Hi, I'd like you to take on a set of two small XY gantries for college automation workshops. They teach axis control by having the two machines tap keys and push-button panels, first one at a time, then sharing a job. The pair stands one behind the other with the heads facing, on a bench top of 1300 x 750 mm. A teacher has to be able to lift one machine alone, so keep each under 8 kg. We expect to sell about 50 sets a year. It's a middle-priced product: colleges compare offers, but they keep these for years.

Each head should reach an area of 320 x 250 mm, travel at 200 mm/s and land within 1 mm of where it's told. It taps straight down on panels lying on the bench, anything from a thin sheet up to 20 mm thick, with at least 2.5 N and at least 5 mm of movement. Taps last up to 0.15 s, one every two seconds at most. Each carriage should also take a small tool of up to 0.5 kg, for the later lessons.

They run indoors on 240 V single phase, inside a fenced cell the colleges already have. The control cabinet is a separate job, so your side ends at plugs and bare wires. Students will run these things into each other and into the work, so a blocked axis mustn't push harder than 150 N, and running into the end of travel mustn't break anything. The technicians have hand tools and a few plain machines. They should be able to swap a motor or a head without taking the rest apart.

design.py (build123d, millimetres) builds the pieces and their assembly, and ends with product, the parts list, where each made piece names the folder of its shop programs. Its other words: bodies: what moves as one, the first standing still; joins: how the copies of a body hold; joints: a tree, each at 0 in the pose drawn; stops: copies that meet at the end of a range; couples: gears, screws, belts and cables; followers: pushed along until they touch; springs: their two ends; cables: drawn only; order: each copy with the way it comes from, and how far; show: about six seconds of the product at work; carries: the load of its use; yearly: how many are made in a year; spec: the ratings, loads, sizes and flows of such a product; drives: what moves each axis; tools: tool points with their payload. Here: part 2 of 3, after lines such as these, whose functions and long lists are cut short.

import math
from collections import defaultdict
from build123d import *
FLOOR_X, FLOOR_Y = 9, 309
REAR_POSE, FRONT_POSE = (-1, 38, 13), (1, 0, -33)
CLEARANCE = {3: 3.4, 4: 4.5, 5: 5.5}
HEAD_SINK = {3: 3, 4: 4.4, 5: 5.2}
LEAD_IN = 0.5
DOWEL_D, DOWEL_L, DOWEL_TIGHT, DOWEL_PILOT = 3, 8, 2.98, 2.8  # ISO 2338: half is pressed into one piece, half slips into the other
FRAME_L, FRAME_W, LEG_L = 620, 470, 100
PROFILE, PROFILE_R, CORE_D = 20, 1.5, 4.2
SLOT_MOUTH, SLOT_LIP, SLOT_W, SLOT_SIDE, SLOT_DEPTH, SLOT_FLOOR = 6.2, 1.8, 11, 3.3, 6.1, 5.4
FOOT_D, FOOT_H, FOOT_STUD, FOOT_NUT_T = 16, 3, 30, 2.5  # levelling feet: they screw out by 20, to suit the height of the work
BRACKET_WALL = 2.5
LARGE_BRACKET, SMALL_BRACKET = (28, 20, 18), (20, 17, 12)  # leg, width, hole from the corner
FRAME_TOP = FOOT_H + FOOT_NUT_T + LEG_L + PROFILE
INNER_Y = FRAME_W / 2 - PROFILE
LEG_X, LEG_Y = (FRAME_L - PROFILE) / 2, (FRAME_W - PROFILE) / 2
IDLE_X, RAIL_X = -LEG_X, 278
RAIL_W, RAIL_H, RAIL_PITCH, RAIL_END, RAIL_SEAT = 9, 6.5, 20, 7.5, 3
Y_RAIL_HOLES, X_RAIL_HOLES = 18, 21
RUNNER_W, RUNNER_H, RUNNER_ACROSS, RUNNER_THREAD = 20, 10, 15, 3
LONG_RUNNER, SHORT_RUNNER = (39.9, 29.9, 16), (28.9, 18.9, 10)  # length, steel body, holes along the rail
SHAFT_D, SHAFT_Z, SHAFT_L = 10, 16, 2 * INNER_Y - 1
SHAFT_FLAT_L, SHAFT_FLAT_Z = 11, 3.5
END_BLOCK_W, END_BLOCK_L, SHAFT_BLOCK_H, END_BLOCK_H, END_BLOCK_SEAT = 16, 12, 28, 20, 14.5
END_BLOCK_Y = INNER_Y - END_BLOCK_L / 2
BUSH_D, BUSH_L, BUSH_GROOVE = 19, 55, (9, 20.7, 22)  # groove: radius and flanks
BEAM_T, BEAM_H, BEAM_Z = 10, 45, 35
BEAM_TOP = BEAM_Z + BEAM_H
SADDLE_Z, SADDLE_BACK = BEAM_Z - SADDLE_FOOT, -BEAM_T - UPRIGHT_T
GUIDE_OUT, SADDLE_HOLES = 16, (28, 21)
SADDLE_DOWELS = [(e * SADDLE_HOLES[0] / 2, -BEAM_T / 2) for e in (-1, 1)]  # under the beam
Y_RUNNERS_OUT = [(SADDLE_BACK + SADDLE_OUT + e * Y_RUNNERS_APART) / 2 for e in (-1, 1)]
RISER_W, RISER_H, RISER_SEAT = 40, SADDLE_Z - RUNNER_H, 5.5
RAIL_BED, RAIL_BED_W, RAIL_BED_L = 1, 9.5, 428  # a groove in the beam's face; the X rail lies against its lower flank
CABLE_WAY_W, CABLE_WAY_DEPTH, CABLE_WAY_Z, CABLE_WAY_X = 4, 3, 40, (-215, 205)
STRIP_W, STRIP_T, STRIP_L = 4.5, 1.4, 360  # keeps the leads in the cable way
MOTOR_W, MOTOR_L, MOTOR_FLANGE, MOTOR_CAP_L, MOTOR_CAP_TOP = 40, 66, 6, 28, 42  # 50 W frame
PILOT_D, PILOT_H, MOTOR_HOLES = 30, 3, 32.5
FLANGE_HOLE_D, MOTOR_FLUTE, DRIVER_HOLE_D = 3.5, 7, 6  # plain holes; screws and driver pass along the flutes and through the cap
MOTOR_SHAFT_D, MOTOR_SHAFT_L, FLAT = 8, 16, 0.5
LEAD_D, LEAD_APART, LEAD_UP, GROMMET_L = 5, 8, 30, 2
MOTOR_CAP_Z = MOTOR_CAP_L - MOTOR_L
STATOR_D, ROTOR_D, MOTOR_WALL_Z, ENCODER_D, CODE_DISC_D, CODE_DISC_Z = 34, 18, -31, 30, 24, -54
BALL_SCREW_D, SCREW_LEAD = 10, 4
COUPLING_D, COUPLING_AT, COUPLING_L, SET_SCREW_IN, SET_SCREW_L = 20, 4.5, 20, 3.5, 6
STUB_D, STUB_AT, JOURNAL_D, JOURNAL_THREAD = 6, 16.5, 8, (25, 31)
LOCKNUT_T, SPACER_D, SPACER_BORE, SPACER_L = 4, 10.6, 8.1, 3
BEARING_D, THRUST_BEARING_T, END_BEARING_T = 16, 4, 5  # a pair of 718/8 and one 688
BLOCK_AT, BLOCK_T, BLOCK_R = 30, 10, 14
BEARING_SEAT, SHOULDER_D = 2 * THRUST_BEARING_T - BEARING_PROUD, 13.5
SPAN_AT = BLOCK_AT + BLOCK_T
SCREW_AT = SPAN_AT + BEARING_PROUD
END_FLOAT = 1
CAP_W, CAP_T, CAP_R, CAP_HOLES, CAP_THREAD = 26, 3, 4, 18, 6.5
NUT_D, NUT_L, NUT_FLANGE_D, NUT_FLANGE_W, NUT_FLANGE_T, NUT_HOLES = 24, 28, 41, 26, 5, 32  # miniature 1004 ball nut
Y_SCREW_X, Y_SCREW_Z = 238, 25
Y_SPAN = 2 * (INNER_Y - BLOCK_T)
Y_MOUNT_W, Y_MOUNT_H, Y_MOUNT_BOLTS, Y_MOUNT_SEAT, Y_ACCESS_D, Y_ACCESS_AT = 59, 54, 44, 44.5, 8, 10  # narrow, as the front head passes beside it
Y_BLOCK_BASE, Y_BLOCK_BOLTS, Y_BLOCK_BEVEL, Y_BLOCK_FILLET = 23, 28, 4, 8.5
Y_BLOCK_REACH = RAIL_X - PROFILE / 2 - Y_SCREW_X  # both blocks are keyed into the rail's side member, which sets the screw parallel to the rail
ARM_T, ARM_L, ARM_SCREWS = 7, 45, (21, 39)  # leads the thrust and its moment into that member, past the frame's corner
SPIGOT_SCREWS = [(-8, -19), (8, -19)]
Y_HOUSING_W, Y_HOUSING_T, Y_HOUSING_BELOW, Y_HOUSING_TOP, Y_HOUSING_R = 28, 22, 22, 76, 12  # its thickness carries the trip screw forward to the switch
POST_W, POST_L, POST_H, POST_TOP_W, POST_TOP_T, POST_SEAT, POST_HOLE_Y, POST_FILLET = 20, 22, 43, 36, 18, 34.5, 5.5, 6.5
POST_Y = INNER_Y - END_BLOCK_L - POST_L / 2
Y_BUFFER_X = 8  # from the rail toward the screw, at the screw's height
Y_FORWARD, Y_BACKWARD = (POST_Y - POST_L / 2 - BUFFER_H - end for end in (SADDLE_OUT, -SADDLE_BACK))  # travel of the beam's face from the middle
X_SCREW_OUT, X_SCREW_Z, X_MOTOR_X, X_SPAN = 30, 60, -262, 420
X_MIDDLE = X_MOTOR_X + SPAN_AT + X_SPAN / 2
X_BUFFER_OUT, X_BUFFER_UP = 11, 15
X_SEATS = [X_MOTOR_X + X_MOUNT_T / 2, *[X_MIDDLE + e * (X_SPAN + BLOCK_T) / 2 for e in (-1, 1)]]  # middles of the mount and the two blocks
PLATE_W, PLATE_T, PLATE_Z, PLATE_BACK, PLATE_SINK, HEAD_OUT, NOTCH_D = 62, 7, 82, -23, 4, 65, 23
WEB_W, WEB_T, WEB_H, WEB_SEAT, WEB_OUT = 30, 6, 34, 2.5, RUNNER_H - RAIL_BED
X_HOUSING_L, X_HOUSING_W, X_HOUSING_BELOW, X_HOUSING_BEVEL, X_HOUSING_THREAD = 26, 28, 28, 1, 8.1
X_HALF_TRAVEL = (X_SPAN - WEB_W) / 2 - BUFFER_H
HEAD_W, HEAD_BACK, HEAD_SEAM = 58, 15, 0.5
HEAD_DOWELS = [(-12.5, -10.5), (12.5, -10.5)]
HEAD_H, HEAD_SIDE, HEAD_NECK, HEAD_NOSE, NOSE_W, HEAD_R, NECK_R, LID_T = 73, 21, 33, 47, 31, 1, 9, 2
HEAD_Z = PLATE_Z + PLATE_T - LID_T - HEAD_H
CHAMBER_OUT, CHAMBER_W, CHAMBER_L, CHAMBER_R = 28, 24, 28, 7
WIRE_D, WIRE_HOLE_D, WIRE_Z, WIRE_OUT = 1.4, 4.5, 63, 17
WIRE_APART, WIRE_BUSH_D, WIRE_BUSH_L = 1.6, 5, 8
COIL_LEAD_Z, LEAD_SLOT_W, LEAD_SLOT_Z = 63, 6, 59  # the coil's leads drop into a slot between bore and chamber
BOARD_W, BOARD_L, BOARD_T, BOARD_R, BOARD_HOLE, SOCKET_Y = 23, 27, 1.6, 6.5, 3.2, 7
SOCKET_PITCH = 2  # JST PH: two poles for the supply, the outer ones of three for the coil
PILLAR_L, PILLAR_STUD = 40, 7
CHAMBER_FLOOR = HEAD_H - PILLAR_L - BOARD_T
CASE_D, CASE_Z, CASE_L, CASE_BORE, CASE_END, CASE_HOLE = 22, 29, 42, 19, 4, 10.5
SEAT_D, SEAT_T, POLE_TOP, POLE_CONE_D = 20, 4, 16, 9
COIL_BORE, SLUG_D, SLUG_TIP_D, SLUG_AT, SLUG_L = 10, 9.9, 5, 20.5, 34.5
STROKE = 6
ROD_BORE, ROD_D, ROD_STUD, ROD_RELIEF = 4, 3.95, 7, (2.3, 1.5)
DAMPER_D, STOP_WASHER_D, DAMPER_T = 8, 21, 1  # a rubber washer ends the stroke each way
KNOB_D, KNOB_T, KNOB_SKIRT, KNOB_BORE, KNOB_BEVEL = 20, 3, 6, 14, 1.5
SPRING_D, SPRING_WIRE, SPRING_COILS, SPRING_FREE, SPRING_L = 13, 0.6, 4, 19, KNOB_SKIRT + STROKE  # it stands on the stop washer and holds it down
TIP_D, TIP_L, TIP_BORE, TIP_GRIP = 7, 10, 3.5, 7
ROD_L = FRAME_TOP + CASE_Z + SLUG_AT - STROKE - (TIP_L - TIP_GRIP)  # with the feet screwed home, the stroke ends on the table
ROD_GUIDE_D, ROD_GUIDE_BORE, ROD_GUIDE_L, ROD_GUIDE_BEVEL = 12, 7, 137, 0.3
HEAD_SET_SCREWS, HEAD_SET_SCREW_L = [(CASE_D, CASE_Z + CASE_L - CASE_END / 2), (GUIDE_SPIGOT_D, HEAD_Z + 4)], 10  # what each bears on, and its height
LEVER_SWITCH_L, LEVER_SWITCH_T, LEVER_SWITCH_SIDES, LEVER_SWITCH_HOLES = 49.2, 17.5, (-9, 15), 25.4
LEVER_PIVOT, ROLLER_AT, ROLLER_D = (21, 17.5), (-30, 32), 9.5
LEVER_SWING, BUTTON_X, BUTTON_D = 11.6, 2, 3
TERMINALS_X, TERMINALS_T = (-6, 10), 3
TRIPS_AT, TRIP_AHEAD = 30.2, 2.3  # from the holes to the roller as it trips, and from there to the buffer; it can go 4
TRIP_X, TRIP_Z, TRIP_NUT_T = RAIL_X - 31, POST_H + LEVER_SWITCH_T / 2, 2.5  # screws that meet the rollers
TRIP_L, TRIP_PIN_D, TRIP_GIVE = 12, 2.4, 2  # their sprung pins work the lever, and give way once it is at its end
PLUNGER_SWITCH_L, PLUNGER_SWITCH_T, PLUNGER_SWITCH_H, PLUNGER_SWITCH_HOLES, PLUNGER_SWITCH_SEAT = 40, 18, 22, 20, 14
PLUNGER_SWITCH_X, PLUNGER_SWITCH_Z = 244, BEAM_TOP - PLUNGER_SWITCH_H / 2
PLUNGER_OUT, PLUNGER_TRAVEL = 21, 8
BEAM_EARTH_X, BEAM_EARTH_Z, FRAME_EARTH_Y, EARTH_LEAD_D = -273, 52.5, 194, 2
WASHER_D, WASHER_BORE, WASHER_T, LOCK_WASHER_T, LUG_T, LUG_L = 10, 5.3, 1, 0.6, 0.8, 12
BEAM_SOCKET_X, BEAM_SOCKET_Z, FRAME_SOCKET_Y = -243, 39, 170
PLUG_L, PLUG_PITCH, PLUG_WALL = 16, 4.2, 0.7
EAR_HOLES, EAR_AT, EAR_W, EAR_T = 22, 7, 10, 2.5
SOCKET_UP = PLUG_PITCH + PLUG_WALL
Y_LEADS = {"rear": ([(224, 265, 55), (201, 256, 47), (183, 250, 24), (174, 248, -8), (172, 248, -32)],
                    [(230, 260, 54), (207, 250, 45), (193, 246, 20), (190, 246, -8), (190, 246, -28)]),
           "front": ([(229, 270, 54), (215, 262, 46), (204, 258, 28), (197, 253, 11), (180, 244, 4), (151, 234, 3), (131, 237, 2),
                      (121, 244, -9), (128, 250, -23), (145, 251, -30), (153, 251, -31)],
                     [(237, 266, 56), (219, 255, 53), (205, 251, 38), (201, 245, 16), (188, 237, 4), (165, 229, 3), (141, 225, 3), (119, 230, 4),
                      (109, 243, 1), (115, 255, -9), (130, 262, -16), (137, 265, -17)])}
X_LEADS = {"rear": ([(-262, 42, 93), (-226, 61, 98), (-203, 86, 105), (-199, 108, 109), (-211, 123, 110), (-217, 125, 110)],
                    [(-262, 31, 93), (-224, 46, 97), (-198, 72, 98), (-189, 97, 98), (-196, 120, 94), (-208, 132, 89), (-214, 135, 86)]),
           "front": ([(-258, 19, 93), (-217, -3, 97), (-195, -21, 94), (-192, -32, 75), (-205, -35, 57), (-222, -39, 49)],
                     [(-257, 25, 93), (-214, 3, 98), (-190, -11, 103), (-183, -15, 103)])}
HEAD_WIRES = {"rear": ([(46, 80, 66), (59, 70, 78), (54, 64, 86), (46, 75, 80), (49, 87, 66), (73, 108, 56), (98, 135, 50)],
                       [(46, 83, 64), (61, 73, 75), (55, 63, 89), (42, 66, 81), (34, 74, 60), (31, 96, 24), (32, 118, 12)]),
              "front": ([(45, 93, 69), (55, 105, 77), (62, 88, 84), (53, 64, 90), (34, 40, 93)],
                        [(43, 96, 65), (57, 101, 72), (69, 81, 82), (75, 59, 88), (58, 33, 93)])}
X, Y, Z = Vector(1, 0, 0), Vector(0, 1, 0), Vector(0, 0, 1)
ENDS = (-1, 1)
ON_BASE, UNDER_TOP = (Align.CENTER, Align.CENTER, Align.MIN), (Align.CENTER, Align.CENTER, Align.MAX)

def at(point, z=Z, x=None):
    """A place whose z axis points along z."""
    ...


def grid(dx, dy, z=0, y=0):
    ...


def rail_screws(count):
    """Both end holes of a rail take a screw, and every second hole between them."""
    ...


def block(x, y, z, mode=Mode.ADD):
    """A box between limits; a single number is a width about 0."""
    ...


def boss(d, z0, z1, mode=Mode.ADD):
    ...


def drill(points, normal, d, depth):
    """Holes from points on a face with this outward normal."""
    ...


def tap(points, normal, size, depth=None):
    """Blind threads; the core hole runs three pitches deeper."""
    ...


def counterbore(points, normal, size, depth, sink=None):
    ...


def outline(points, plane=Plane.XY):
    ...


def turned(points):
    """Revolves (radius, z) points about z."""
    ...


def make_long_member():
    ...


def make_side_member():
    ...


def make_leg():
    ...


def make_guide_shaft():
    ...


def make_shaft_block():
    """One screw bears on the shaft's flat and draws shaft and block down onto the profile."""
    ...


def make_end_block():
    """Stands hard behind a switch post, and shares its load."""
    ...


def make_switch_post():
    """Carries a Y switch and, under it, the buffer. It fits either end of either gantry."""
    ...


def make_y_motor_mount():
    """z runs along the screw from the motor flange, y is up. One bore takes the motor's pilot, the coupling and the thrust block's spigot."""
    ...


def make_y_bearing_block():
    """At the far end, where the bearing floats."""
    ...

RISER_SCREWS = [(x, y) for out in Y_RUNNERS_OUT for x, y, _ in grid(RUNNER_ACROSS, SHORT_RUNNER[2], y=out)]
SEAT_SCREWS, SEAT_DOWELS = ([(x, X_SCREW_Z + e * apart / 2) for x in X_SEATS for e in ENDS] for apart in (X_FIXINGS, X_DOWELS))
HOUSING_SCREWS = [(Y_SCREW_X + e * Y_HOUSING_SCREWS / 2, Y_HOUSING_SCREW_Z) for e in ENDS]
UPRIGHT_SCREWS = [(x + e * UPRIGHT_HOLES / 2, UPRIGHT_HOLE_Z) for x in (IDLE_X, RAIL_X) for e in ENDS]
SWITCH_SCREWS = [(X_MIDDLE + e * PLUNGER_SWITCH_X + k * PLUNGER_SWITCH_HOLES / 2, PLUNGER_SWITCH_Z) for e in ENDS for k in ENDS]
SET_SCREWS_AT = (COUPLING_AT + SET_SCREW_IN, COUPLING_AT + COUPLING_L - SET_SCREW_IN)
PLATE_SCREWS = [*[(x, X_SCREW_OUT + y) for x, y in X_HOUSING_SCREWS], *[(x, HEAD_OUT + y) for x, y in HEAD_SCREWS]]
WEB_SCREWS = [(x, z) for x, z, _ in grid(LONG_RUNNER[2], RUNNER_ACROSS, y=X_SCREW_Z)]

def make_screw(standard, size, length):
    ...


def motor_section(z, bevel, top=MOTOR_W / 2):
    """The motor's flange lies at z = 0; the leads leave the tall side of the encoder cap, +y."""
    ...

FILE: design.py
def make_motor_flange():
    with BuildPart() as flange:
        extrude(motor_section(-MOTOR_FLANGE, 2), MOTOR_FLANGE)
        boss(PILOT_D - 0.02, 0, PILOT_H)
        boss(BEARING_D, -MOTOR_FLANGE, END_BEARING_T - MOTOR_FLANGE, Mode.SUBTRACT)
        boss(MOTOR_SHAFT_D + 1, -MOTOR_FLANGE, PILOT_H, Mode.SUBTRACT)
        drill(grid(MOTOR_HOLES, MOTOR_HOLES), Z, FLANGE_HOLE_D, MOTOR_FLANGE)
    return flange.part


def make_motor_housing():
    with BuildPart() as housing:
        with BuildSketch(Plane.XY.offset(MOTOR_CAP_Z)):
            Rectangle(MOTOR_W, MOTOR_W)
            with GridLocations(MOTOR_W, MOTOR_W, 2, 2):
                RectangleRounded(2 * MOTOR_FLUTE, 2 * MOTOR_FLUTE, 3, mode=Mode.SUBTRACT)
        extrude(amount=-MOTOR_CAP_Z - MOTOR_FLANGE)
        boss(STATOR_D, MOTOR_WALL_Z, -MOTOR_FLANGE, Mode.SUBTRACT)
        boss(BEARING_D, MOTOR_WALL_Z - END_BEARING_T, MOTOR_WALL_Z, Mode.SUBTRACT)
        boss(MOTOR_SHAFT_D + 1, MOTOR_CAP_Z, MOTOR_WALL_Z, Mode.SUBTRACT)
    return housing.part


def make_motor_stator():
    with BuildPart() as stator:
        with BuildSketch(Plane.XY.offset(MOTOR_WALL_Z + 1)):
            Circle(STATOR_D / 2)
            Circle(ROTOR_D / 2 + 0.3, mode=Mode.SUBTRACT)
            with PolarLocations(ROTOR_D / 2 + 2, 12):
                Rectangle(6, 1, mode=Mode.SUBTRACT)
        extrude(amount=-MOTOR_WALL_Z - MOTOR_FLANGE - 2)
    return stator.part


def make_encoder_cap():
    with BuildPart() as cap:
        extrude(motor_section(-MOTOR_L, 2, MOTOR_CAP_TOP), MOTOR_CAP_L)
        chamfer(cap.edges().filter_by(Axis.X).group_by(Axis.Y)[-1], 1.5)
        boss(STATOR_D, 4 - MOTOR_L, MOTOR_CAP_Z, Mode.SUBTRACT)
        block(22, (0, MOTOR_CAP_TOP - 2), (4 - MOTOR_L, MOTOR_CAP_Z - 2), Mode.SUBTRACT)  # room for the leads
        for e in ENDS:  # the corners of its back are stepped
            block((e * 13, e * MOTOR_W), (-MOTOR_W, -12), (-MOTOR_L, 2.5 - MOTOR_L), Mode.SUBTRACT)
            block((e * 13, e * MOTOR_W), (12, MOTOR_CAP_TOP), (-MOTOR_L, 2.5 - MOTOR_L), Mode.SUBTRACT)
        drill(grid(MOTOR_HOLES, MOTOR_HOLES, MOTOR_CAP_Z), Z, DRIVER_HOLE_D, MOTOR_CAP_L)
        with Locations(*[(e * LEAD_APART / 2, LEAD_UP, MOTOR_CAP_Z) for e in ENDS]):
            boss(LEAD_D + 2, 0, GROMMET_L)
            boss(LEAD_D, -GROMMET_L, GROMMET_L, Mode.SUBTRACT)
    return cap.part


def make_encoder():
    """Its board on two posts, with the read head that faces the rotor's code disc."""
    with BuildPart() as encoder:
        boss(ENCODER_D, CODE_DISC_Z + 4, CODE_DISC_Z + 4 + BOARD_T)
        boss(MOTOR_SHAFT_D + 2, CODE_DISC_Z, MOTOR_CAP_Z, Mode.SUBTRACT)
        block(8, (7, 13), (CODE_DISC_Z + 1.5, CODE_DISC_Z + 4))
        with Locations(*[(e * 12, 0, 0) for e in ENDS]):
            boss(4, CODE_DISC_Z + 4, MOTOR_CAP_Z)
    return encoder.part


def make_motor_rotor():
    with BuildPart() as rotor:
        boss(MOTOR_SHAFT_D, CODE_DISC_Z, MOTOR_SHAFT_L)
        boss(MOTOR_SHAFT_D + 2, MOTOR_WALL_Z, -MOTOR_FLANGE)
        boss(ROTOR_D, MOTOR_WALL_Z + 3, -MOTOR_FLANGE - 3)
        boss(CODE_DISC_D, CODE_DISC_Z, CODE_DISC_Z + 1)
        chamfer(rotor.edges().sort_by(Axis.Z)[-1], 0.4)
        block((MOTOR_SHAFT_D / 2 - FLAT, MOTOR_SHAFT_D), MOTOR_SHAFT_D, (COUPLING_AT, MOTOR_SHAFT_L), Mode.SUBTRACT)
    return rotor.part


def make_coupling():
    """Slit type: two hubs, and crossed cuts between them that let it bend."""
    with BuildPart() as coupling:
        boss(COUPLING_D, 0, COUPLING_L)
        chamfer(coupling.edges().filter_by(GeomType.CIRCLE), LEAD_IN)
        boss(STUB_D, 0, COUPLING_L, Mode.SUBTRACT)
        boss(MOTOR_SHAFT_D, 0, 7, Mode.SUBTRACT)
        boss(MOTOR_SHAFT_D + 0.6, 7, 13, Mode.SUBTRACT)
        for k in range(4):
            with Locations(Pos(0, 0, 7.6 + 1.6 * k) * Rot(0, 0, 90 * k)):
                block((-5.5, COUPLING_D), COUPLING_D + 2, 0.5, Mode.SUBTRACT)
        drill([(COUPLING_D / 2, 0, z) for z in (SET_SCREW_IN, COUPLING_L - SET_SCREW_IN)], X, 3, COUPLING_D / 2)
    return coupling.part


def make_ball_screw(span):
    """With its machined ends; z = 0 is the motor flange."""
    shoulder = SPAN_AT + span + END_FLOAT
    groove = shoulder + END_BEARING_T
    with BuildPart() as screw:
        boss(STUB_D, STUB_AT, JOURNAL_THREAD[0])
        boss(JOURNAL_D, JOURNAL_THREAD[0], groove)
        boss(BALL_SCREW_D, SCREW_AT, shoulder)
        boss(6, groove, groove + 0.75)  # DIN 6799 size 6
        boss(JOURNAL_D, groove + 0.75, groove + 3)
        chamfer([screw.edges().sort_by(Axis.Z)[k] for k in (0, -1)], 0.4)
        block((STUB_D / 2 - FLAT, STUB_D), STUB_D, (STUB_AT, JOURNAL_THREAD[0] - 1), Mode.SUBTRACT)
    return screw.part


def make_ball_nut():
    """The flange's seat lies at z = 0."""
    with BuildPart() as nut:
        boss(NUT_FLANGE_D, 0, NUT_FLANGE_T)
        block(NUT_FLANGE_W, NUT_FLANGE_D, (0, NUT_FLANGE_T), Mode.INTERSECT)
        boss(NUT_D - 0.03, NUT_FLANGE_T - NUT_L, 0)
        boss(BALL_SCREW_D + 0.08, -NUT_L, NUT_L, Mode.SUBTRACT)
        drill([(0, e * NUT_HOLES / 2, NUT_FLANGE_T) for e in ENDS], Z, CLEARANCE[4], NUT_FLANGE_T)
    return nut.part


def make_lever_switch():
    """The origin lies between its holes; the lever is on the +y side."""
    back, front = LEVER_SWITCH_SIDES
    with BuildPart() as switch:
        block(LEVER_SWITCH_L, (back, front), LEVER_SWITCH_T)
        fillet(switch.edges().filter_by(Axis.Z), 2)
        block(TERMINALS_X, (back - TERMINALS_T, back), LEVER_SWITCH_T - 4)  # terminal cover
        drill([(BUTTON_X, front, 0)], Y, BUTTON_D + 1.4, 6)
        for e in ENDS:
            block((LEVER_PIVOT[0] - 2.5, LEVER_PIVOT[0] + 2.5), (front - 1, LEVER_PIVOT[1] + 2), (e * 2.6, e * 5))
            block((BUTTON_X, LEVER_PIVOT[0] + 1.5), (front - 1, front + 2.5), (e * 5.2, e * LEVER_SWITCH_T / 2))  # raised cheeks beside the lever
        drill([(*LEVER_PIVOT, 5)], Z, 2.08, 10)
        drill([(e * LEVER_SWITCH_HOLES / 2, 0, LEVER_SWITCH_T / 2) for e in ENDS], Z, 4.3, LEVER_SWITCH_T)
    return switch.part


def make_switch_lever():
    (px, py), (rx, ry) = LEVER_PIVOT, ROLLER_AT
    heel = ry - ROLLER_D / 2 - 1
    with BuildPart() as lever:
        extrude(outline([(px, py - 0.5), (px, py + 0.5), (rx - 2, heel + 0.5), (rx - 2, heel - 0.5)]), 2.5, both=True)
        for e in ENDS:
            block((rx - 2, rx + 2), (heel - 0.5, ry + 2), (e * 1.9, e * 2.5))
        with Locations(at((BUTTON_X, 0, 0), Y)):
            boss(BUTTON_D, LEVER_SWITCH_SIDES[1] - 1, py + (heel - py) * (px - BUTTON_X) / (px - rx + 2))
        with Locations(ROLLER_AT):
            Cylinder(ROLLER_D / 2, 4)
        with Locations(LEVER_PIVOT):
            Cylinder(1.8, 5)
            Cylinder(1, 10)
    return lever.part


def make_plunger_switch():
    """It stands on z = 0; the plunger points to +x."""
    end, mid = PLUNGER_SWITCH_L / 2, PLUNGER_SWITCH_T / 2
    with BuildPart() as switch:
        block(PLUNGER_SWITCH_L, PLUNGER_SWITCH_H, (0, PLUNGER_SWITCH_T))
        chamfer(switch.edges().filter_by(Axis.Y).group_by(Axis.Z)[-1].sort_by(Axis.X)[0], 3)
        block((end - 5, end), PLUNGER_SWITCH_H, (0, PLUNGER_SWITCH_T + 9))
        extrude(outline([(end, mid - 7), (end + 6, mid - 7), (end + 12, mid - 4), (end + 12, mid + 4), (end + 6, mid + 7), (end, mid + 9)], Plane.XZ), 6, both=True)
        with Locations(at((end + 4, 0, mid + 1), Y)):
            Cylinder(2, 14)  # rivet through the nose
        drill([(end + 12, 0, mid)], X, 5.08, 12 + PLUNGER_TRAVEL)
        spots = [(e * PLUNGER_SWITCH_HOLES / 2, 0, PLUNGER_SWITCH_T) for e in ENDS]
        counterbore(spots, Z, 3, PLUNGER_SWITCH_T, PLUNGER_SWITCH_T - PLUNGER_SWITCH_SEAT)
    return switch.part


def make_switch_cover():
    with BuildPart() as cover:
        block(PLUNGER_SWITCH_L - 10, PLUNGER_SWITCH_H, (PLUNGER_SWITCH_T, PLUNGER_SWITCH_T + 8))
        chamfer(cover.edges().group_by(Axis.Z)[-1], 1)
        block(PLUNGER_SWITCH_L - 13, PLUNGER_SWITCH_H - 3, (PLUNGER_SWITCH_T, PLUNGER_SWITCH_T + 6.5), Mode.SUBTRACT)
        drill([(e * PLUNGER_SWITCH_HOLES / 2, 0, PLUNGER_SWITCH_T + 8) for e in ENDS], Z, 6.2, 2)
    return cover.part


def make_switch_plunger():
    with BuildPart() as plunger:
        with Locations(at((PLUNGER_SWITCH_L / 2, 0, PLUNGER_SWITCH_T / 2), X)):
            boss(5, 0, PLUNGER_OUT)
        fillet(plunger.edges().sort_by(Axis.X)[-1], 1.5)
    return plunger.part


def make_solenoid_case():
    with BuildPart() as case:
        boss(CASE_D, 0, CASE_L)
        chamfer(case.edges().sort_by(Axis.Z)[-1], LEAD_IN)
        boss(CASE_HOLE, 0, CASE_L, Mode.SUBTRACT)
        boss(CASE_BORE, 0, CASE_L - CASE_END, Mode.SUBTRACT)
        boss(SEAT_D, 0, SEAT_T, Mode.SUBTRACT)
        drill([(0, CASE_D / 2, COIL_LEAD_Z - CASE_Z)], Y, WIRE_HOLE_D, CASE_D / 2)
    return case.part


def make_solenoid_seat():
    """The fixed pole. Its 90 degree cone gives the slug its pull at the start of the stroke."""
    rim, pole, bore, cone = SEAT_D / 2, SLUG_D / 2, ROD_BORE / 2, POLE_CONE_D / 2
    with BuildPart() as seat:
        turned([(bore, 0), (rim, 0), (rim, SEAT_T), (pole, SEAT_T), (pole, POLE_TOP), (cone, POLE_TOP), (bore, POLE_TOP - cone + bore)])
    return seat.part


def make_slug():
    with BuildPart() as slug:
        boss(SLUG_D, 0, SLUG_L)
        chamfer(slug.edges().sort_by(Axis.Z)[0], (SLUG_D - SLUG_TIP_D) / 2)
        chamfer(slug.edges().sort_by(Axis.Z)[-1], LEAD_IN)
        tap([(0, 0, 0)], -Z, 3)
        tap([(0, 0, SLUG_L)], Z, 4)
    return slug.part


def make_pillar():
    with BuildPart() as pillar:
        with BuildSketch():
            RegularPolygon(2.5, 6, major_radius=False)
        extrude(amount=PILLAR_L)
        boss(3, -PILLAR_STUD, 0)
        drill([(0, 0, PILLAR_L)], Z, 3, PILLAR_STUD)
    return pillar.part


def make_tip():
    with BuildPart() as tip:
        boss(TIP_D, TIP_GRIP - TIP_L, TIP_GRIP)
        fillet(tip.edges().sort_by(Axis.Z)[0], 2)
        boss(TIP_BORE, 0, TIP_GRIP, Mode.SUBTRACT)
    return tip.part


def make_wire_bush():
    with BuildPart() as bush:
        boss(WIRE_BUSH_D, -WIRE_BUSH_L, 0)
        drill([(e * WIRE_APART / 2, 0, 0) for e in ENDS], Z, WIRE_D, WIRE_BUSH_L)
    return bush.part


def make_cover_strip():
    with BuildPart() as strip:
        block(STRIP_L, STRIP_W, (-STRIP_T, 0))
    return strip.part


def make_plug(columns, rows, ears=False):
    """A latching connector of 4.2 mm pitch; the cable enters at z = 0."""
    w, h = PLUG_PITCH * columns + 2 * PLUG_WALL, PLUG_PITCH * rows + 2 * PLUG_WALL
    with BuildPart() as plug:
        block(w, h, (0, PLUG_L))
        block(3.4, (h / 2, h / 2 + 2), (6, PLUG_L - 2))
        with Locations((0, 0, PLUG_L)):
            with GridLocations(PLUG_PITCH, PLUG_PITCH, columns, rows):
                Box(3, 3, 8, align=UNDER_TOP, mode=Mode.SUBTRACT)
        if ears:
            block(EAR_HOLES + 8, (-h / 2, EAR_T - h / 2), (EAR_AT - EAR_W / 2, EAR_AT + EAR_W / 2))
            drill([(e * EAR_HOLES / 2, -h / 2, EAR_AT) for e in ENDS], -Y, CLEARANCE[3], EAR_T)
    return plug.part


def make_lock_washer():
    with BuildPart() as washer:
        with BuildSketch():
            Circle(WASHER_D / 2)
            Circle(WASHER_BORE / 2, mode=Mode.SUBTRACT)
            with PolarLocations(WASHER_D / 2, 8, 22.5):
                Rectangle(2.2, 1, mode=Mode.SUBTRACT)
        extrude(amount=LOCK_WASHER_T)
    return washer.part


def make_earth_lug():
    with BuildPart() as lug:
        boss(WASHER_D, 0, LUG_T)
        block((0, LUG_L), 4, (0, LUG_T))
        block((LUG_L / 2, LUG_L), 4, (0, 3))
        boss(WASHER_BORE, 0, LUG_T, Mode.SUBTRACT)
    return lug.part


# ---------------------------------------------------------------- the gantries, in the order in which they are built

PLACES, BODIES = defaultdict(list), defaultdict(list, frames=[])
JOINS, JOINTS, STOPS, COUPLES, FOLLOWERS, SPRINGS, DRIVES, TOOLS, CABLES = ([] for _ in range(9))
MOTOR_TORQUE, MOTOR_PEAK, MOTOR_RPM, SCREW_EFFICIENCY = 0.16, 0.32, 3000, 0.9
THRUST = 2000 * math.pi / SCREW_LEAD * SCREW_EFFICIENCY  # N for each N m


def route(points, ways):
    """Each point of a cable with its direction there; ways gives those that are fixed."""
    points, last = [Vector(p) for p in points], len(points) - 1
    ways = {k % len(points): way for k, way in ways.items()}
    chords = [(b - a).normalized() for a, b in zip(points, points[1:])]
    return [(p, ways.get(k, chords[max(k - 1, 0)] + chords[min(k, last - 1)]).normalized()) for k, p in enumerate(points)]


class Bench:
    """The steps that build one subassembly."""

    def __init__(self, name):
        self.name, self.steps = name, []

    def put(self, copies, way=None, travel=40, **more):
        if isinstance(copies, Bench):
            self.steps.append({"group": copies.name, "steps": copies.steps})
            copies = "@" + copies.name
        move = {"from": list(way), "travel": travel} if way is not None else {}
        self.steps.append({"put": [copies] if isinstance(copies, str) else list(copies), **move, **more})
        return copies

class Gantry:
    def __init__(self, name, pose, floor):
        self.name, (self.hand, self.face, self.head_x) = name, pose
        self.origin = Vector(self.hand * FLOOR_X, -self.hand * FLOOR_Y, FRAME_TOP)
        self.out = Y * self.hand
        self.beam, self.carriage, self.plunger = (f"{name} {body}" for body in ("beam", "carriage", "plunger"))
        self.post_y = [self.hand * POST_Y, -self.hand * POST_Y]
        self.switch_y = [y - self.hand * POST_HOLE_Y for y in self.post_y]
        self.main = self.bench("gantry")
        self.build_frame()
        self.build_y_guides()
        self.build_y_drive()
        self.build_beam()
        self.build_head()
        self.build_switches()
        self.wire_beam()
        self.wire_frame()
        self.wire_drives()
        floor.put(self.main, Z, 300)

    def bench(self, name):
        return Bench(f"{self.name} {name}")

    def add(self, piece, body, place):
        PLACES[piece].append(Pos(self.origin) * place)
        BODIES[body].append(f"{piece}-{len(PLACES[piece])}")
        return BODIES[body][-1]

    def world(self, point):
        return [round(v, 3) for v in self.origin + Vector(point)]

    def on_beam(self, x, out, z):
        return Vector(x, self.face + self.hand * out, z)

    def on_carriage(self, x, out, z):
        return self.on_beam(self.head_x + self.hand * x, out, z)

    def facing(self, point):
        """A place whose y axis points out."""
        return at(point, Z, X * self.hand)

    def screws(self, bench, piece, body, points, way, travel=40, **more):
        return bench.put([self.add(piece, body, at(p, way)) for p in points], way, travel, **more)

    def dowels(self, bench, body, host, points, way):
        """Pressed into host up to their middles."""
        pins = bench.put([self.add("Dowel", body, at(p - way * (DOWEL_L / 2), way)) for p in points], way)
        JOINS.extend([pin, host, "press"] for pin in pins)

    def t_nuts(self, size, points, normal, along):
        return [self.add(f"T-nut M{size}", "frames", at(p, normal, along.cross(normal))) for p in points]

    def joint(self, name, kind, on, moves, point, axis, **more):
        JOINTS.append({"name": f"{self.name} {name}", "type": kind, "on": on, "moves": moves, "at": self.world(point), "axis": list(axis), **more})
        return JOINTS[-1]["name"]

    def build_frame(self):
        main, mid = self.main, -PROFILE / 2
        brackets = [("Large corner bracket", IDLE_X + PROFILE / 2, LARGE_BRACKET[2]), ("Small corner bracket", RAIL_X + PROFILE / 2, SMALL_BRACKET[2])]
        top_slots = {IDLE_X: [(4, e * END_BLOCK_Y) for e in ENDS]}
        top_slots[RAIL_X] = top_slots[IDLE_X] + [(5, y) for y in self.post_y] + [(3, y) for y in rail_screws(Y_RAIL_HOLES)]
        sides, longs = [], []
        inboard, outboard = (flank + hole for _, flank, hole in brackets)
        for x, (_, flank, hole) in zip(top_slots, brackets):
            bench = self.bench("rail side" if x == RAIL_X else "idle side")
            bench.put(self.add("Side member", "frames", Pos(x, 0, mid)))
            nuts = [n for size, y in top_slots[x] for n in self.t_nuts(size, [(x, y, 0)], Z, Y)]
            nuts += self.t_nuts(5, [(flank, e * (INNER_Y - hole), mid) for e in ENDS], X, Y)
            if x == RAIL_X:
                nuts += self.t_nuts(4, [(x - PROFILE / 2, INNER_Y - along, mid) for along in ARM_SCREWS], -X, Y)
                nuts += self.t_nuts(5, [(x, FRAME_EARTH_Y, -PROFILE)], -Z, Y)
                nuts += self.t_nuts(3, [(x, FRAME_SOCKET_Y + e * EAR_HOLES / 2, -PROFILE) for e in ENDS], -Z, Y)
            bench.put(nuts, Y, FRAME_W)
            for e in ENDS:
                self.screws(bench, "Button screw M5x12", "frames", [(x, e * (INNER_Y + SLOT_LIP), mid)], Y * e)
            sides.append(bench)
        for e in ENDS:
            bench = self.bench("motor side" if e > 0 else "far side")
            bench.put(self.add("Long member", "frames", Pos(0, e * LEG_Y, mid)))
            slots = [inboard] + [Y_SCREW_X + k * Y_BLOCK_BOLTS / 2 for k in ENDS]
            nuts = self.t_nuts(5, [(x, e * INNER_Y, mid) for x in slots], Y * -e, X)
            if e > 0:
                nuts += self.t_nuts(5, [(Y_SCREW_X + k * Y_MOUNT_BOLTS / 2, LEG_Y, 0) for k in ENDS], Z, X)
            bench.put(nuts, X, FRAME_L)
            for k in ENDS:  # the screw's head slides into the lower slot and is tightened through the key hole
                leg, foot = self.bench(f"leg {len(PLACES['Leg']) + 1}"), Vector(k * LEG_X, e * LEG_Y, -PROFILE - LEG_L)
                leg.put(self.add("Leg", "frames", Pos(foot)))
                leveller = self.bench(f"foot {len(PLACES['Leg'])}")
                leveller.put(self.add("Foot", "frames", at(foot - Z * FOOT_NUT_T, -Z)))
                leveller.put(self.add("Foot nut", "frames", at(foot, -Z)), Z)
                leg.put(leveller, -Z)
                self.screws(leg, "Button screw M5x12", "frames", [foot + Z * (LEG_L + SLOT_LIP)], Z)
                bench.put(leg, X * k)
            longs.append(bench)
        main.put(longs[0])
        main.put(sides[0], -X)  # like the legs, the side members slide in by their screws' heads
        main.put(longs[1], X)
        main.put(sides[1], X, 60)
        main.put([nut for e in ENDS for nut in self.t_nuts(5, [(outboard, e * INNER_Y, mid)], Y * -e, X)], X)
        for piece, flank, hole in brackets:
            for e in ENDS:
                main.put(self.add(piece, "frames", at((flank, e * INNER_Y, mid), Z * -e, X)), Z)
                self.screws(main, "Button screw M5x8", "frames", [(flank + hole, e * (INNER_Y - BRACKET_WALL), mid)], Y * -e)
                self.screws(main, "Button screw M5x8", "frames", [(flank + BRACKET_WALL, e * (INNER_Y - hole), mid)], X)

    def fit_rail(self, bench, axis, body, moving, place, runners_at, holes):
        """A rail with its blocks, which are pushed aside for the screws that they cover."""
        plane, cover = Plane(place), 0.7 * LONG_RUNNER[0]
        runners = [self.add({"X": "Rail block", "Y": "Short rail block"}[axis], moving, place * Pos(x, 0, 0)) for x in runners_at]
        bench.put([self.add(f"{axis} rail", body, place), *runners], plane.z_dir)
        spots = rail_screws(holes)
        covered = [x for x in spots if min(runners_at) - cover < x < max(runners_at) + cover]
        self.screws(bench, "Cap screw M3x8", body, [plane.from_local_coords((x, 0, RAIL_SEAT)) for x in spots if x not in covered], plane.z_dir)
        self.screws(bench, "Cap screw M3x8", body, [plane.from_local_coords((x, 0, RAIL_SEAT)) for x in covered], plane.z_dir,
                    aside={runner: list(plane.x_dir * 3 * cover) for runner in runners})

    def build_y_guides(self):
        main, guide = self.main, self.on_beam(IDLE_X, GUIDE_OUT, SHAFT_Z)
        self.fit_rail(main, "Y", "frames", self.beam, at((RAIL_X, 0, 0), Z, Y), [self.on_beam(0, out, 0).Y for out in Y_RUNNERS_OUT], Y_RAIL_HOLES)
        riser = main.put(self.add("Riser", self.beam, self.facing(self.on_beam(RAIL_X, 0, RUNNER_H))), Z)
        self.screws(main, "Cap screw M3x8", self.beam, [self.on_beam(RAIL_X + x, out, RUNNER_H + RISER_SEAT) for x, out in RISER_SCREWS], Z)
        main.put([self.add("End block", "frames", Pos(RAIL_X, e * END_BLOCK_Y, 0)) for e in ENDS], Z)
        self.screws(main, "Cap screw M4x20", "frames", [(RAIL_X, e * END_BLOCK_Y, END_BLOCK_SEAT) for e in ENDS], Z)
        main.put([self.add("Switch post", "frames", self.facing((RAIL_X, y, 0))) for y in self.post_y], Z)
        self.screws(main, "Cap screw M5x40", "frames", [(RAIL_X, y, POST_SEAT) for y in self.post_y], Z, 60)
        buffers = [self.screws(main, "Buffer", "frames", [(RAIL_X - Y_BUFFER_X, e * (POST_Y - POST_L / 2), Y_SCREW_Z)], Y * -e)[0] for e in (self.hand, -self.hand)]

        idle = self.bench("idle guide")
        housing = idle.put(self.add("Bushing housing", self.beam, at(guide, -self.out, X * self.hand)))
        idle.put(self.add("Ball bushing", self.beam, at(guide, Y)), Y)
        for e in ENDS:
            JOINS.append([idle.put(self.add("Circlip", self.beam, at(guide + Y * (e * BUSH_L / 2), Y * e, X)), Y * e), housing, "snap"])
        idle.put(self.add("Guide shaft", "frames", at((IDLE_X, 0, SHAFT_Z), Z, Y)), Y, FRAME_W)
        for e in ENDS:
            idle.put(self.add("Shaft block", "frames", at((IDLE_X, e * END_BLOCK_Y, 0), Z, X * -e)), Y * e)
        main.put(idle, Z, 60)
        self.screws(main, "Cap screw M4x25", "frames", [(IDLE_X, e * END_BLOCK_Y, SHAFT_Z + SHAFT_FLAT_Z) for e in ENDS], Z)

        for side, host in ((IDLE_X, housing), (RAIL_X, riser)):
            self.dowels(main, self.beam, host, [self.on_beam(side + x, out, SADDLE_Z) for x, out in SADDLE_DOWELS], Z)
        main.put([self.add("Saddle", self.beam, self.facing(self.on_beam(x, 0, SADDLE_Z))) for x in (IDLE_X, RAIL_X)], Z)
        spots = grid(*SADDLE_HOLES, BEAM_Z, GUIDE_OUT)
        self.screws(main, "Button screw M4x12", self.beam, [self.on_beam(side + x, y, z) for side in (IDLE_X, RAIL_X) for x, y, z in spots], Z, 60)

        limits = [self.hand * Y_FORWARD - self.face, -self.hand * Y_BACKWARD - self.face]
        self.y_axis = self.joint("Y", "slide", "frames", self.beam, (RAIL_X, guide.Y, RAIL_H), Y, range=sorted(limits))
        STOPS.extend({"joint": self.y_axis, "at": limit, "between": [riser, buffer]} for limit, buffer in zip(limits, buffers))

    def screw_drive(self, axis, slide, body, moving, motor, span, key, fittings, nut):
        """motor: the plane of its flange; key: the way the flats point. Gives the bench and the nut housing."""
        bench, turning, along = self.bench(f"{axis} drive"), f"{self.name} {axis} screw", motor.z_dir
        fixed_block, fixed, floating, place = fittings

        def station(s):
            return at(motor.origin + along * s, along, key)

        def bearing(kind, s):
            return [self.add(f"{kind} bearing outer ring", body, station(s)), self.add(f"{kind} bearing inner ring", turning, station(s))]

        screw, ball_nut = bench.put([self.add(f"{axis} ball screw", turning, station(0)), self.add("Ball nut", moving, nut)])
        flange = Plane(nut)
        housing = bench.put(self.add(f"{axis} nut housing", moving, place), -flange.z_dir, span)
        self.screws(bench, "Button screw M4x12", moving, [flange.from_local_coords((0, e * NUT_HOLES / 2, NUT_FLANGE_T)) for e in ENDS], flange.z_dir)

        unit = self.bench(f"{axis} fixed bearing")
        unit.put(self.add(fixed_block, body, fixed))
        for k in (2, 1):
            unit.put(bearing("Thrust", SCREW_AT - k * THRUST_BEARING_T), along)
        unit.put(self.add("Bearing cap", body, station(SCREW_AT)), along)
        self.screws(unit, "Button screw M3x8", body, [motor.from_local_coords(p) for p in grid(CAP_HOLES, CAP_HOLES, SCREW_AT + CAP_T)], along)
        bench.put(unit, -along, 70)
        spacer_at = SPAN_AT - BEARING_SEAT - SPACER_L
        bench.put(self.add("Bearing spacer", turning, station(spacer_at)), -along)
        bench.put(self.add("Locknut", turning, station(spacer_at - LOCKNUT_T)), -along)

        end = SPAN_AT + span + END_FLOAT
        bench.put(bearing("End", end), along)
        JOINS.append([bench.put(self.add("Screw clip", turning, station(end + END_BEARING_T)), -key), screw, "snap"])
        bench.put(self.add(f"{axis} bearing block", body, floating), along)

        spin = self.joint(f"{axis} screw", "hinge", body, turning, motor.origin + along * (SCREW_AT - THRUST_BEARING_T), {"X": X, "Y": Y}[axis])
        COUPLES.append({"follows": spin, "drive": slide, "ratio": -360 / SCREW_LEAD, "between": [screw, ball_nut], "unit": True})
        return bench, housing

    def set_screw(self, bench, axis, motor, key, s, shaft_d):
        spot = motor.origin + motor.z_dir * s + key * (shaft_d / 2 - FLAT + SET_SCREW_L)
        self.screws(bench, "Set screw M3x6", f"{self.name} {axis} screw", [spot], key)

    def fit_coupling(self, bench, axis, motor, key):
        bench.put(self.add("Coupling", f"{self.name} {axis} screw", at(motor.origin + motor.z_dir * COUPLING_AT, motor.z_dir, key)), -motor.z_dir)
        self.set_screw(bench, axis, motor, key, SET_SCREWS_AT[1], STUB_D)

    def fit_motor(self, axis, slide, body, motor, key):
        """It goes on last, when its mount is fast and in line with the screw."""
        main, back = self.main, -motor.z_dir
        by = [self.add("Servo stator", body, motor.location), self.add("Servo rotor", f"{self.name} {axis} screw", at(motor.origin, motor.z_dir, key))]
        case = [self.add(piece, body, motor.location) for piece in ("Servo flange", "Servo housing", "Encoder", "Encoder cap")]
        main.put(case + by + [self.add("Servo bearing", body, motor.location * Pos(0, 0, s)) for s in (-MOTOR_FLANGE, MOTOR_WALL_Z - END_BEARING_T)], back)
        self.screws(main, "Cap screw M3x12", body, [motor.from_local_coords(p) for p in grid(MOTOR_HOLES, MOTOR_HOLES, -MOTOR_FLANGE)], back, 80)
        self.set_screw(main, axis, motor, key, SET_SCREWS_AT[0], MOTOR_SHAFT_D)
        DRIVES.append({"joint": slide, "by": by, "rated": round(MOTOR_TORQUE * THRUST), "peak": round(MOTOR_PEAK * THRUST),
                       "speed": MOTOR_RPM * SCREW_LEAD / 60, "brake": False})

    def build_y_drive(self):
        main, mid = self.main, -PROFILE / 2
        motor = self.y_motor = Plane((Y_SCREW_X, INNER_Y + BLOCK_AT, Y_SCREW_Z), x_dir=X, z_dir=-Y)
        blocks = [at((Y_SCREW_X, e * INNER_Y, Y_SCREW_Z), Y * -e, X * e) for e in (1, -1)]
        housing = at(self.on_beam(Y_SCREW_X, 0, Y_SCREW_Z), self.out, X * -self.hand)
        drive, _ = self.screw_drive("Y", self.y_axis, "frames", self.beam, motor, Y_SPAN, Z, ("Y thrust block", *blocks, housing), housing * Pos(0, 0, Y_HOUSING_T))
        self.fit_coupling(drive, "Y", motor, Z)
        drive.put(self.add("Y motor mount", "frames", motor.location), Y)
        self.screws(drive, "Cap screw M4x12", "frames", [motor.from_local_coords((x, y, SPAN_AT - HEAD_SINK[4])) for x, y in SPIGOT_SCREWS], -Y)
        main.put(drive, path=[list(X * -15), list(Z * 120)])  # lowered into the frame, then slid against the side member
        self.screws(main, "Button screw M4x12", "frames", [(Y_SCREW_X + Y_BLOCK_REACH - ARM_T, INNER_Y - along, mid) for along in ARM_SCREWS], -X)
        for e in (1, -1):
            for piece, proud in (("Washer", 0), ("Cap screw M5x16", WASHER_T)):
                self.screws(main, piece, "frames", [(Y_SCREW_X + k * Y_BLOCK_BOLTS / 2, e * (INNER_Y - BLOCK_T - proud), mid) for k in ENDS], Y * -e)
        self.screws(main, "Cap screw M5x50", "frames", [(Y_SCREW_X + k * Y_MOUNT_BOLTS / 2, LEG_Y, Y_MOUNT_SEAT) for k in ENDS], Z, 70)
        self.fit_motor("Y", self.y_axis, "frames", motor, Z)

    def from_behind(self, bench, piece, spots, out):
        self.screws(bench, piece, self.beam, [self.on_beam(x, out, z) for x, z in spots], -self.out)

    def build_beam(self):
        main, bench, out = self.main, self.bench("beam"), self.out
        beam = bench.put(self.add(f"{self.name.capitalize()} beam", self.beam, Pos(0, self.face, BEAM_Z)))
        self.dowels(bench, self.beam, beam, [self.on_beam(x, 0, z) for x, z in SEAT_DOWELS], out)
        self.fit_rail(bench, "X", self.beam, self.carriage, at(self.on_beam(X_MIDDLE, -RAIL_BED, X_SCREW_Z), out, X), [self.head_x - X_MIDDLE], X_RAIL_HOLES)
        self.striker = bench.put(self.add("Carriage", self.carriage, self.facing(self.on_carriage(0, 0, PLATE_Z))), Z)
        self.screws(bench, "Cap screw M3x5", self.carriage, [self.on_carriage(x, WEB_OUT + WEB_SEAT, z) for x, z in WEB_SCREWS], out, 70)

        limits = [X_MIDDLE + e * X_HALF_TRAVEL - self.head_x for e in ENDS]
        self.x_axis = self.joint("X", "slide", self.beam, self.carriage, self.on_carriage(0, RAIL_H - RAIL_BED, X_SCREW_Z), X, range=limits)
        centre = [self.on_beam(x, X_SCREW_OUT, X_SCREW_Z) for x in (X_MOTOR_X, X_SEATS[0], X_MIDDLE, self.head_x)]
        motor = self.x_motor = Plane(centre[0], x_dir=Y, z_dir=X)
        bench.put(self.add("X motor mount", self.beam, at(centre[1], X * self.hand, out)), out)
        self.from_behind(bench, "Cap screw M4x12", SEAT_SCREWS[:2], HEAD_SINK[4] - BEAM_T)

        blocks = [at(centre[2] + X * (e * (X_SPAN / 2 + BLOCK_T)), X * -e, out) for e in ENDS]
        place = at(centre[3] - X * (X_HOUSING_L / 2), X, Y)
        drive, housing = self.screw_drive("X", self.x_axis, self.beam, self.carriage, motor, X_SPAN, out, ("X bearing block", *blocks, place), place * Pos(0, 0, X_HOUSING_L))
        for e, limit in zip(ENDS, limits):
            buffer, = self.screws(drive, "Buffer", self.beam, [self.on_beam(X_MIDDLE + e * X_SPAN / 2, X_BUFFER_OUT, X_SCREW_Z + X_BUFFER_UP)], X * -e)
            STOPS.append({"joint": self.x_axis, "at": limit, "between": [self.striker, buffer]})
        bench.put(drive, out, 90)
        self.from_behind(bench, "Cap screw M4x12", SEAT_SCREWS[2:], HEAD_SINK[4] - BEAM_T)
        self.plate_screws(bench, PLATE_SCREWS[:2])
        self.fit_coupling(bench, "X", motor, out)
        TOOLS.append({"on": housing, "at": self.world(centre[3] - Z * X_HOUSING_BELOW), "payload_kg": 0.5})

        main.put(bench, Z, 80)
        self.from_behind(main, "Cap screw M5x10", UPRIGHT_SCREWS, SADDLE_BACK + HEAD_SINK[5])
        self.from_behind(main, "Cap screw M4x12", HOUSING_SCREWS, HEAD_SINK[4] - BEAM_T)
        main.put(self.add("Coupling guard", self.beam, at(motor.origin, X, out)), -X)  # the Y coupling lies wholly inside its mount
        self.fit_motor("X", self.x_axis, self.beam, motor, out)

    def plate_screws(self, bench, spots):
        self.screws(bench, "Cap screw M4x10", self.carriage, [self.on_carriage(x, y, PLATE_Z + PLATE_T - PLATE_SINK) for x, y in spots], Z)

    def build_head(self):
        def on_axis(z, out=0):
            return self.facing(self.on_carriage(0, HEAD_OUT + out, z))

        def fixed(piece, z, out=0):
            return self.add(piece, self.carriage, on_axis(z, out))

        def moving(piece, z):
            return self.add(piece, self.plunger, on_axis(z))

        slug_z, spring_z = CASE_Z + SLUG_AT, CASE_Z + CASE_L + DAMPER_T
        solenoid = self.bench("solenoid")
        _, coil, seat, slug = solenoid.put([fixed("Solenoid case", CASE_Z), fixed("Coil", CASE_Z + SEAT_T), fixed("Solenoid seat", CASE_Z), moving("Slug", slug_z)])
        rod = solenoid.put(moving("Push rod", slug_z), -Z)
        damper = solenoid.put(moving("Damper washer", CASE_Z - DAMPER_T), -Z, ROD_L)
        JOINS.append([solenoid.put(moving("Rod clip", CASE_Z - DAMPER_T - 0.6), X * -self.hand), rod, "snap"])
        stop = solenoid.put(fixed("Stop washer", CASE_Z + CASE_L), Z)
        spring = solenoid.put(fixed("Return spring", spring_z), Z)
        cap = solenoid.put(moving("Plunger cap", slug_z + SLUG_L), Z)
        solenoid.put(moving("Button screw M4x10", slug_z + SLUG_L + KNOB_T), Z)

        guide = self.bench("rod guide")
        tube = guide.put(fixed("Rod guide", CASE_Z))
        JOINS.append([guide.put(fixed("Rod bush", CASE_Z - ROD_GUIDE_L), -Z), tube, "press"])

        head, side = self.bench("head"), X * self.hand
        body = head.put(fixed("Head body", HEAD_Z))
        self.dowels(head, self.carriage, body, [self.on_carriage(x, HEAD_OUT + y, PLATE_Z) for x, y in HEAD_DOWELS], Z)
        for part, way, travel, (d, z) in zip((solenoid, guide), (Z, -Z), (ROD_L + HEAD_H, ROD_L), HEAD_SET_SCREWS):
            head.put(part, way, travel)
            self.screws(head, "Set screw M4x10", self.carriage, [self.on_carriage(d / 2 + HEAD_SET_SCREW_L, HEAD_OUT, z)], side)
        tip = head.put(moving("Rubber tip", slug_z - ROD_L), -Z)
        JOINS.append([tip, rod, "press"])
        bush = self.add("Wire grommet", self.carriage, at(self.on_carriage(HEAD_W / 2, HEAD_OUT + WIRE_OUT, WIRE_Z), side, Y))
        JOINS.append([head.put(bush, side), body, "press"])
        head.put(fixed("Pillar", HEAD_Z + CHAMBER_FLOOR, CHAMBER_OUT), Z, 60)
        face_down = on_axis(HEAD_Z + HEAD_H, CHAMBER_OUT) * Rot(180, 0, 0)  # the board lifts out on its leads once the lid is off
        head.put(self.add("Coil board", self.carriage, face_down), Z)
        head.put(fixed("Head lid", HEAD_Z + HEAD_H), Z)
        head.put(fixed("Button screw M3x8", HEAD_Z + HEAD_H + LID_T, CHAMBER_OUT), Z)
        self.main.put(head, path=[list(Z * -5), list(self.out * 40)])  # in under the carriage, then up onto its dowels
        self.plate_screws(self.main, PLATE_SCREWS[2:])

        push = self.joint("head", "slide", self.carriage, self.plunger, on_axis(slug_z).position, -Z, range=[0, STROKE])
        STOPS.append({"joint": push, "at": 0, "between": [damper, seat]})
        STOPS.append({"joint": push, "at": STROKE, "between": [cap, stop]})
        SPRINGS.append({"copy": spring, "from": [self.carriage, self.world(on_axis(spring_z).position)],
                        "to": [self.plunger, self.world(on_axis(spring_z + SPRING_L).position)]})
        DRIVES.append({"joint": push, "by": [coil, slug], "rated": 5, "peak": 5, "speed": 200, "brake": False})
        TOOLS.append({"on": tip, "at": self.world(on_axis(STROKE - FRAME_TOP).position), "payload_kg": 0})  # it presses, and carries nothing

    def build_switches(self):
        main = self.main
        for y, face, travel in zip(self.switch_y, (Y_HOUSING_T, -BEAM_T), (Y_FORWARD, Y_BACKWARD)):
            e = 1 if y > 0 else -1
            seat, proud = self.on_beam(TRIP_X, face, TRIP_Z), abs(y) - travel - abs(face) - TRIPS_AT + TRIP_AHEAD
            name, nose = f"Y{'+' if e > 0 else '-'} lever", at(seat + Y * (e * (proud - TRIP_GIVE)), Y * e)
            _, striker = main.put([self.add("Trip screw", self.beam, nose), self.add("Trip pin", f"{self.name} {name} pin", nose)], Y * e)
            self.screws(main, "Trip nut", self.beam, [seat], Y * e)
            place = at((RAIL_X, y, TRIP_Z), Z * -e, X)
            _, lever = main.put([self.add("Y limit switch", "frames", place), self.add("Switch lever", f"{self.name} {name}", place)], Z)
            self.screws(main, "Button screw M4x25", "frames", [(RAIL_X + k * LEVER_SWITCH_HOLES / 2, y, POST_H + LEVER_SWITCH_T) for k in ENDS], Z)
            joint = self.joint(name, "hinge", "frames", f"{self.name} {name}", (place * Pos(LEVER_PIVOT)).position, Z * -e, range=[0, LEVER_SWING])
            FOLLOWERS.append({"joint": joint, "between": [lever, striker], "toward": -1})
            joint = self.joint(f"{name} pin", "slide", self.beam, f"{self.name} {name} pin", nose.position, Y * -e, range=[0, TRIP_GIVE])
            FOLLOWERS.append({"joint": joint, "between": [striker, lever], "toward": -1})
        for e in ENDS:
            name = f"X{'+' if e > 0 else '-'} plunger"
            place = at(self.on_beam(X_MIDDLE + e * PLUNGER_SWITCH_X, -BEAM_T, PLUNGER_SWITCH_Z), -self.out, X * -e)
            *_, plunger = main.put([self.add("X limit switch", self.beam, place), self.add("Switch cover", self.beam, place),
                                    self.add("Switch plunger", f"{self.name} {name}", place)], Z)
            nose = (place * Pos(PLUNGER_SWITCH_L / 2, 0, PLUNGER_SWITCH_T / 2)).position
            joint = self.joint(name, "slide", self.beam, f"{self.name} {name}", nose, X * e, range=[0, PLUNGER_TRAVEL])
            FOLLOWERS.append({"joint": joint, "between": [plunger, self.striker], "toward": -1})
        self.from_behind(main, "Cap screw M3x20", SWITCH_SCREWS, -BEAM_T - PLUNGER_SWITCH_SEAT)

    def cable(self, body, d, finish, points, ways):
        steps = route(points, ways)
        CABLES.append({"d": d, "finish": finish, "through": [[body, self.world(p), [round(v, 3) for v in way]] for p, way in steps]})
        return at(*steps[-1])

    def twin(self, body, points, ways, apart):
        """The two cores of a switch, side by side. apart: how they lie at the start."""
        steps, offsets = route(points, ways), [apart * (WIRE_APART / 2)]
        for (_, before), (_, way) in zip(steps, steps[1:]):
            offsets.append(offsets[-1] - (before + way) * (offsets[-1].dot(way) / (1 + before.dot(way))))
        for e in ENDS:
            self.cable(body, WIRE_D, "grey plastic", [p + offset * e for (p, _), offset in zip(steps, offsets)], {k: way for k, (_, way) in enumerate(steps)})

    def socket(self, body, spot, normal, way):
        """A socket screwed to a face; its leads run in along way. Gives the middle of their entry."""
        entry, across = spot + normal * SOCKET_UP - way * EAR_AT, normal.cross(way)
        self.main.put(self.add("Switch socket", body, at(entry, way, across)), normal)
        self.screws(self.main, "Button screw M3x8", body, [spot + normal * EAR_T + across * (e * EAR_HOLES / 2) for e in ENDS], normal)
        return entry

    def earth(self, body, stud, normal, tail, points, way):
        """The toothed washer bites through the anodising."""
        start = stud + tail * LUG_L + normal * (LOCK_WASHER_T + 1.5)
        for piece, thickness in (("Toothed lock washer", LOCK_WASHER_T), ("Earth lug", LUG_T), ("Washer", WASHER_T), ("Button screw M5x8", 0)):
            self.main.put(self.add(piece, body, at(stud, normal, tail)), normal)
            stud += normal * thickness
        self.cable(body, EARTH_LEAD_D, "green plastic", [start, *points], {0: tail, -1: way})

    def wire_beam(self):
        """The far X switch's leads run in the beam's cable way, under a rubber strip"""
        entry = self.socket(self.beam, self.on_beam(BEAM_SOCKET_X, -BEAM_T, BEAM_SOCKET_Z), -self.out, -Z)
        (left, right), under = CABLE_WAY_X, BEAM_TOP - PLUNGER_SWITCH_H
        clear, floor = -BEAM_T - SOCKET_UP, CABLE_WAY_DEPTH - BEAM_T - WIRE_APART / 2
        far = [(right + 16, clear, under), (right, clear, CABLE_WAY_Z), (right - 22, floor, CABLE_WAY_Z), (left + 25, floor, CABLE_WAY_Z),
               (left + 5, clear + 1, CABLE_WAY_Z), (left - 6, clear, CABLE_WAY_Z + 7), (left - 16, clear, under - 5)]
        self.twin(self.beam, [*(self.on_beam(*p) for p in far), entry + X * PLUG_PITCH], {0: -Z, 1: -X, 2: -X, 3: -X, 4: -X, 6: -X, -1: -Z}, X)
        self.twin(self.beam, [self.on_beam(BEAM_SOCKET_X, clear, under), entry], {}, Y)
        self.earth(self.beam, self.on_beam(BEAM_EARTH_X, -BEAM_T, BEAM_EARTH_Z), -self.out, X, [entry - X * PLUG_PITCH], X * 0.3 - Z)
        strip = self.add("Cover strip", self.beam, at(self.on_beam((left + right) / 2, -BEAM_T, CABLE_WAY_Z), -self.out, X))
        JOINS.append([self.main.put(strip, -self.out), f"{self.name.capitalize()} beam-1", "glue"])  # squeezed into the groove on a few spots of silicone, so it can be peeled out

    def wire_frame(self):
        """The far Y switch's leads lie behind the lip of the side member's outer slot"""
        entry = self.socket("frames", Vector(RAIL_X, FRAME_SOCKET_Y, -PROFILE), -Z, -X)
        mid, slot, clear, behind = -PROFILE / 2, RAIL_X + PROFILE / 2 - SLOT_SIDE, RAIL_X + POST_TOP_W / 2 + 3, TERMINALS_T / 2 - LEVER_SWITCH_SIDES[0]
        far, near = (y + e * behind for e, y in zip(ENDS, sorted(self.switch_y)))
        leave = {y: [(RAIL_X + TERMINALS_X[1], y, TRIP_Z), (clear, y, POST_H - 2), (clear, y, POST_H - POST_TOP_T - 2)] for y in (far, near)}
        bend, first = Vector(7, 0, 7), entry - Y * PLUG_PITCH
        run = [(clear - 6, far + 25, mid + 2), (slot, far + 55, mid), (slot, entry.Y - 50, mid), (slot + 6, entry.Y - 16, mid), first + bend, first]
        self.twin("frames", leave[far] + run, {0: X, 1: -Z, 2: -Z, 4: Y, 5: Y, 6: Y, -2: -Z, -1: -X}, Z)
        self.twin("frames", leave[near] + [entry + bend, entry], {0: X, 1: -Z, 2: -Z, -2: -Z, -1: -X}, Z)
        turn = (entry.X + 12, (FRAME_EARTH_Y + entry.Y + PLUG_PITCH) / 2, entry.Z)
        self.earth("frames", Vector(RAIL_X, FRAME_EARTH_Y, -PROFILE), -Z, X, [turn, entry + Y * PLUG_PITCH], -X)

    def wire_drives(self):
        x_leads = [[self.on_beam(*p) for p in lead] for lead in X_LEADS[self.name]]
        for body, motor, leads in (("frames", self.y_motor, Y_LEADS[self.name]), (self.beam, self.x_motor, x_leads)):
            for e, lead, plug in zip(ENDS, leads, ("Motor plug", "Encoder plug")):
                start = motor.from_local_coords((e * LEAD_APART / 2, LEAD_UP, MOTOR_CAP_Z))
                end = self.cable(body, LEAD_D, "black rubber", [start, *lead], {0: motor.z_dir})
                self.main.put(self.add(plug, body, end), Plane(end).z_dir, 15)  # the motor is sold with leads and plugs on

        board, sockets, side = HEAD_OUT + CHAMBER_OUT, HEAD_Z + HEAD_H - BOARD_T, X * self.hand
        for e, loose in zip(ENDS, HEAD_WIRES[self.name]):  # each pair hangs in a loop of slack in the chamber
            coil = [(e, HEAD_OUT + CASE_BORE / 2 - 0.2, COIL_LEAD_Z), (e, board - CHAMBER_L / 2, COIL_LEAD_Z), (5 + e, board - 6 - e / 2, 60),
                    (7 + e, board + 2, 55), (5 + e, board + SOCKET_Y + 2, 63), *[(e * SOCKET_PITCH, board + SOCKET_Y, z) for z in (sockets - 10, sockets)]]
            self.cable(self.carriage, WIRE_D, "blue plastic", [self.on_carriage(*p) for p in coil], {0: self.out, 1: self.out, 3: self.out, 5: Z})
            hole = HEAD_OUT + WIRE_OUT + e * WIRE_APART / 2
            inside = [(e, board - SOCKET_Y, sockets), (e, board - SOCKET_Y, sockets - 9), (e - 6, hole + 3, 65), (-8, hole + 2, 57), (-1, hole, 53),
                      (CHAMBER_W / 2 - 1, hole, WIRE_Z), (HEAD_W / 2, hole, WIRE_Z)]
            self.cable(self.carriage, WIRE_D, "blue plastic", [self.on_carriage(*p) for p in inside + loose], {1: -Z, 3: -Z, 4: side, 5: side, 6: side})


FLOOR = Bench("set")
REAR = Gantry("rear", REAR_POSE, FLOOR)
FRONT = Gantry("front", FRONT_POSE, FLOOR)

STANDARDS = {"Cap": "ISO4762", "Button": "ISO7380", "Set": "ISO4026"}


def copies(piece, shape):
    return [place * shape for place in PLACES[piece]]


def screw_copies(piece):
    kind, _, size = piece.split()
    return copies(piece, make_screw(STANDARDS[kind], *map(int, size[1:].split("x"))))


if __name__ == "__main__":
    assembly = Compound(children=[
        *copies("Long member", make_long_member()),  # Long member
        *copies("Side member", make_side_member()),  # Side member
        *copies("Leg", make_leg()),  # Leg
        *copies("Guide shaft", make_guide_shaft()),  # Guide shaft
        *copies("Shaft block", make_shaft_block()),  # Shaft block
        *copies("End block", make_end_block()),  # End block
        *copies("Switch post", make_switch_post()),  # Switch post
        *copies("Y motor mount", make_y_motor_mount()),  # Y motor mount
        *copies("Y bearing block", make_y_bearing_block()),  # Y bearing block
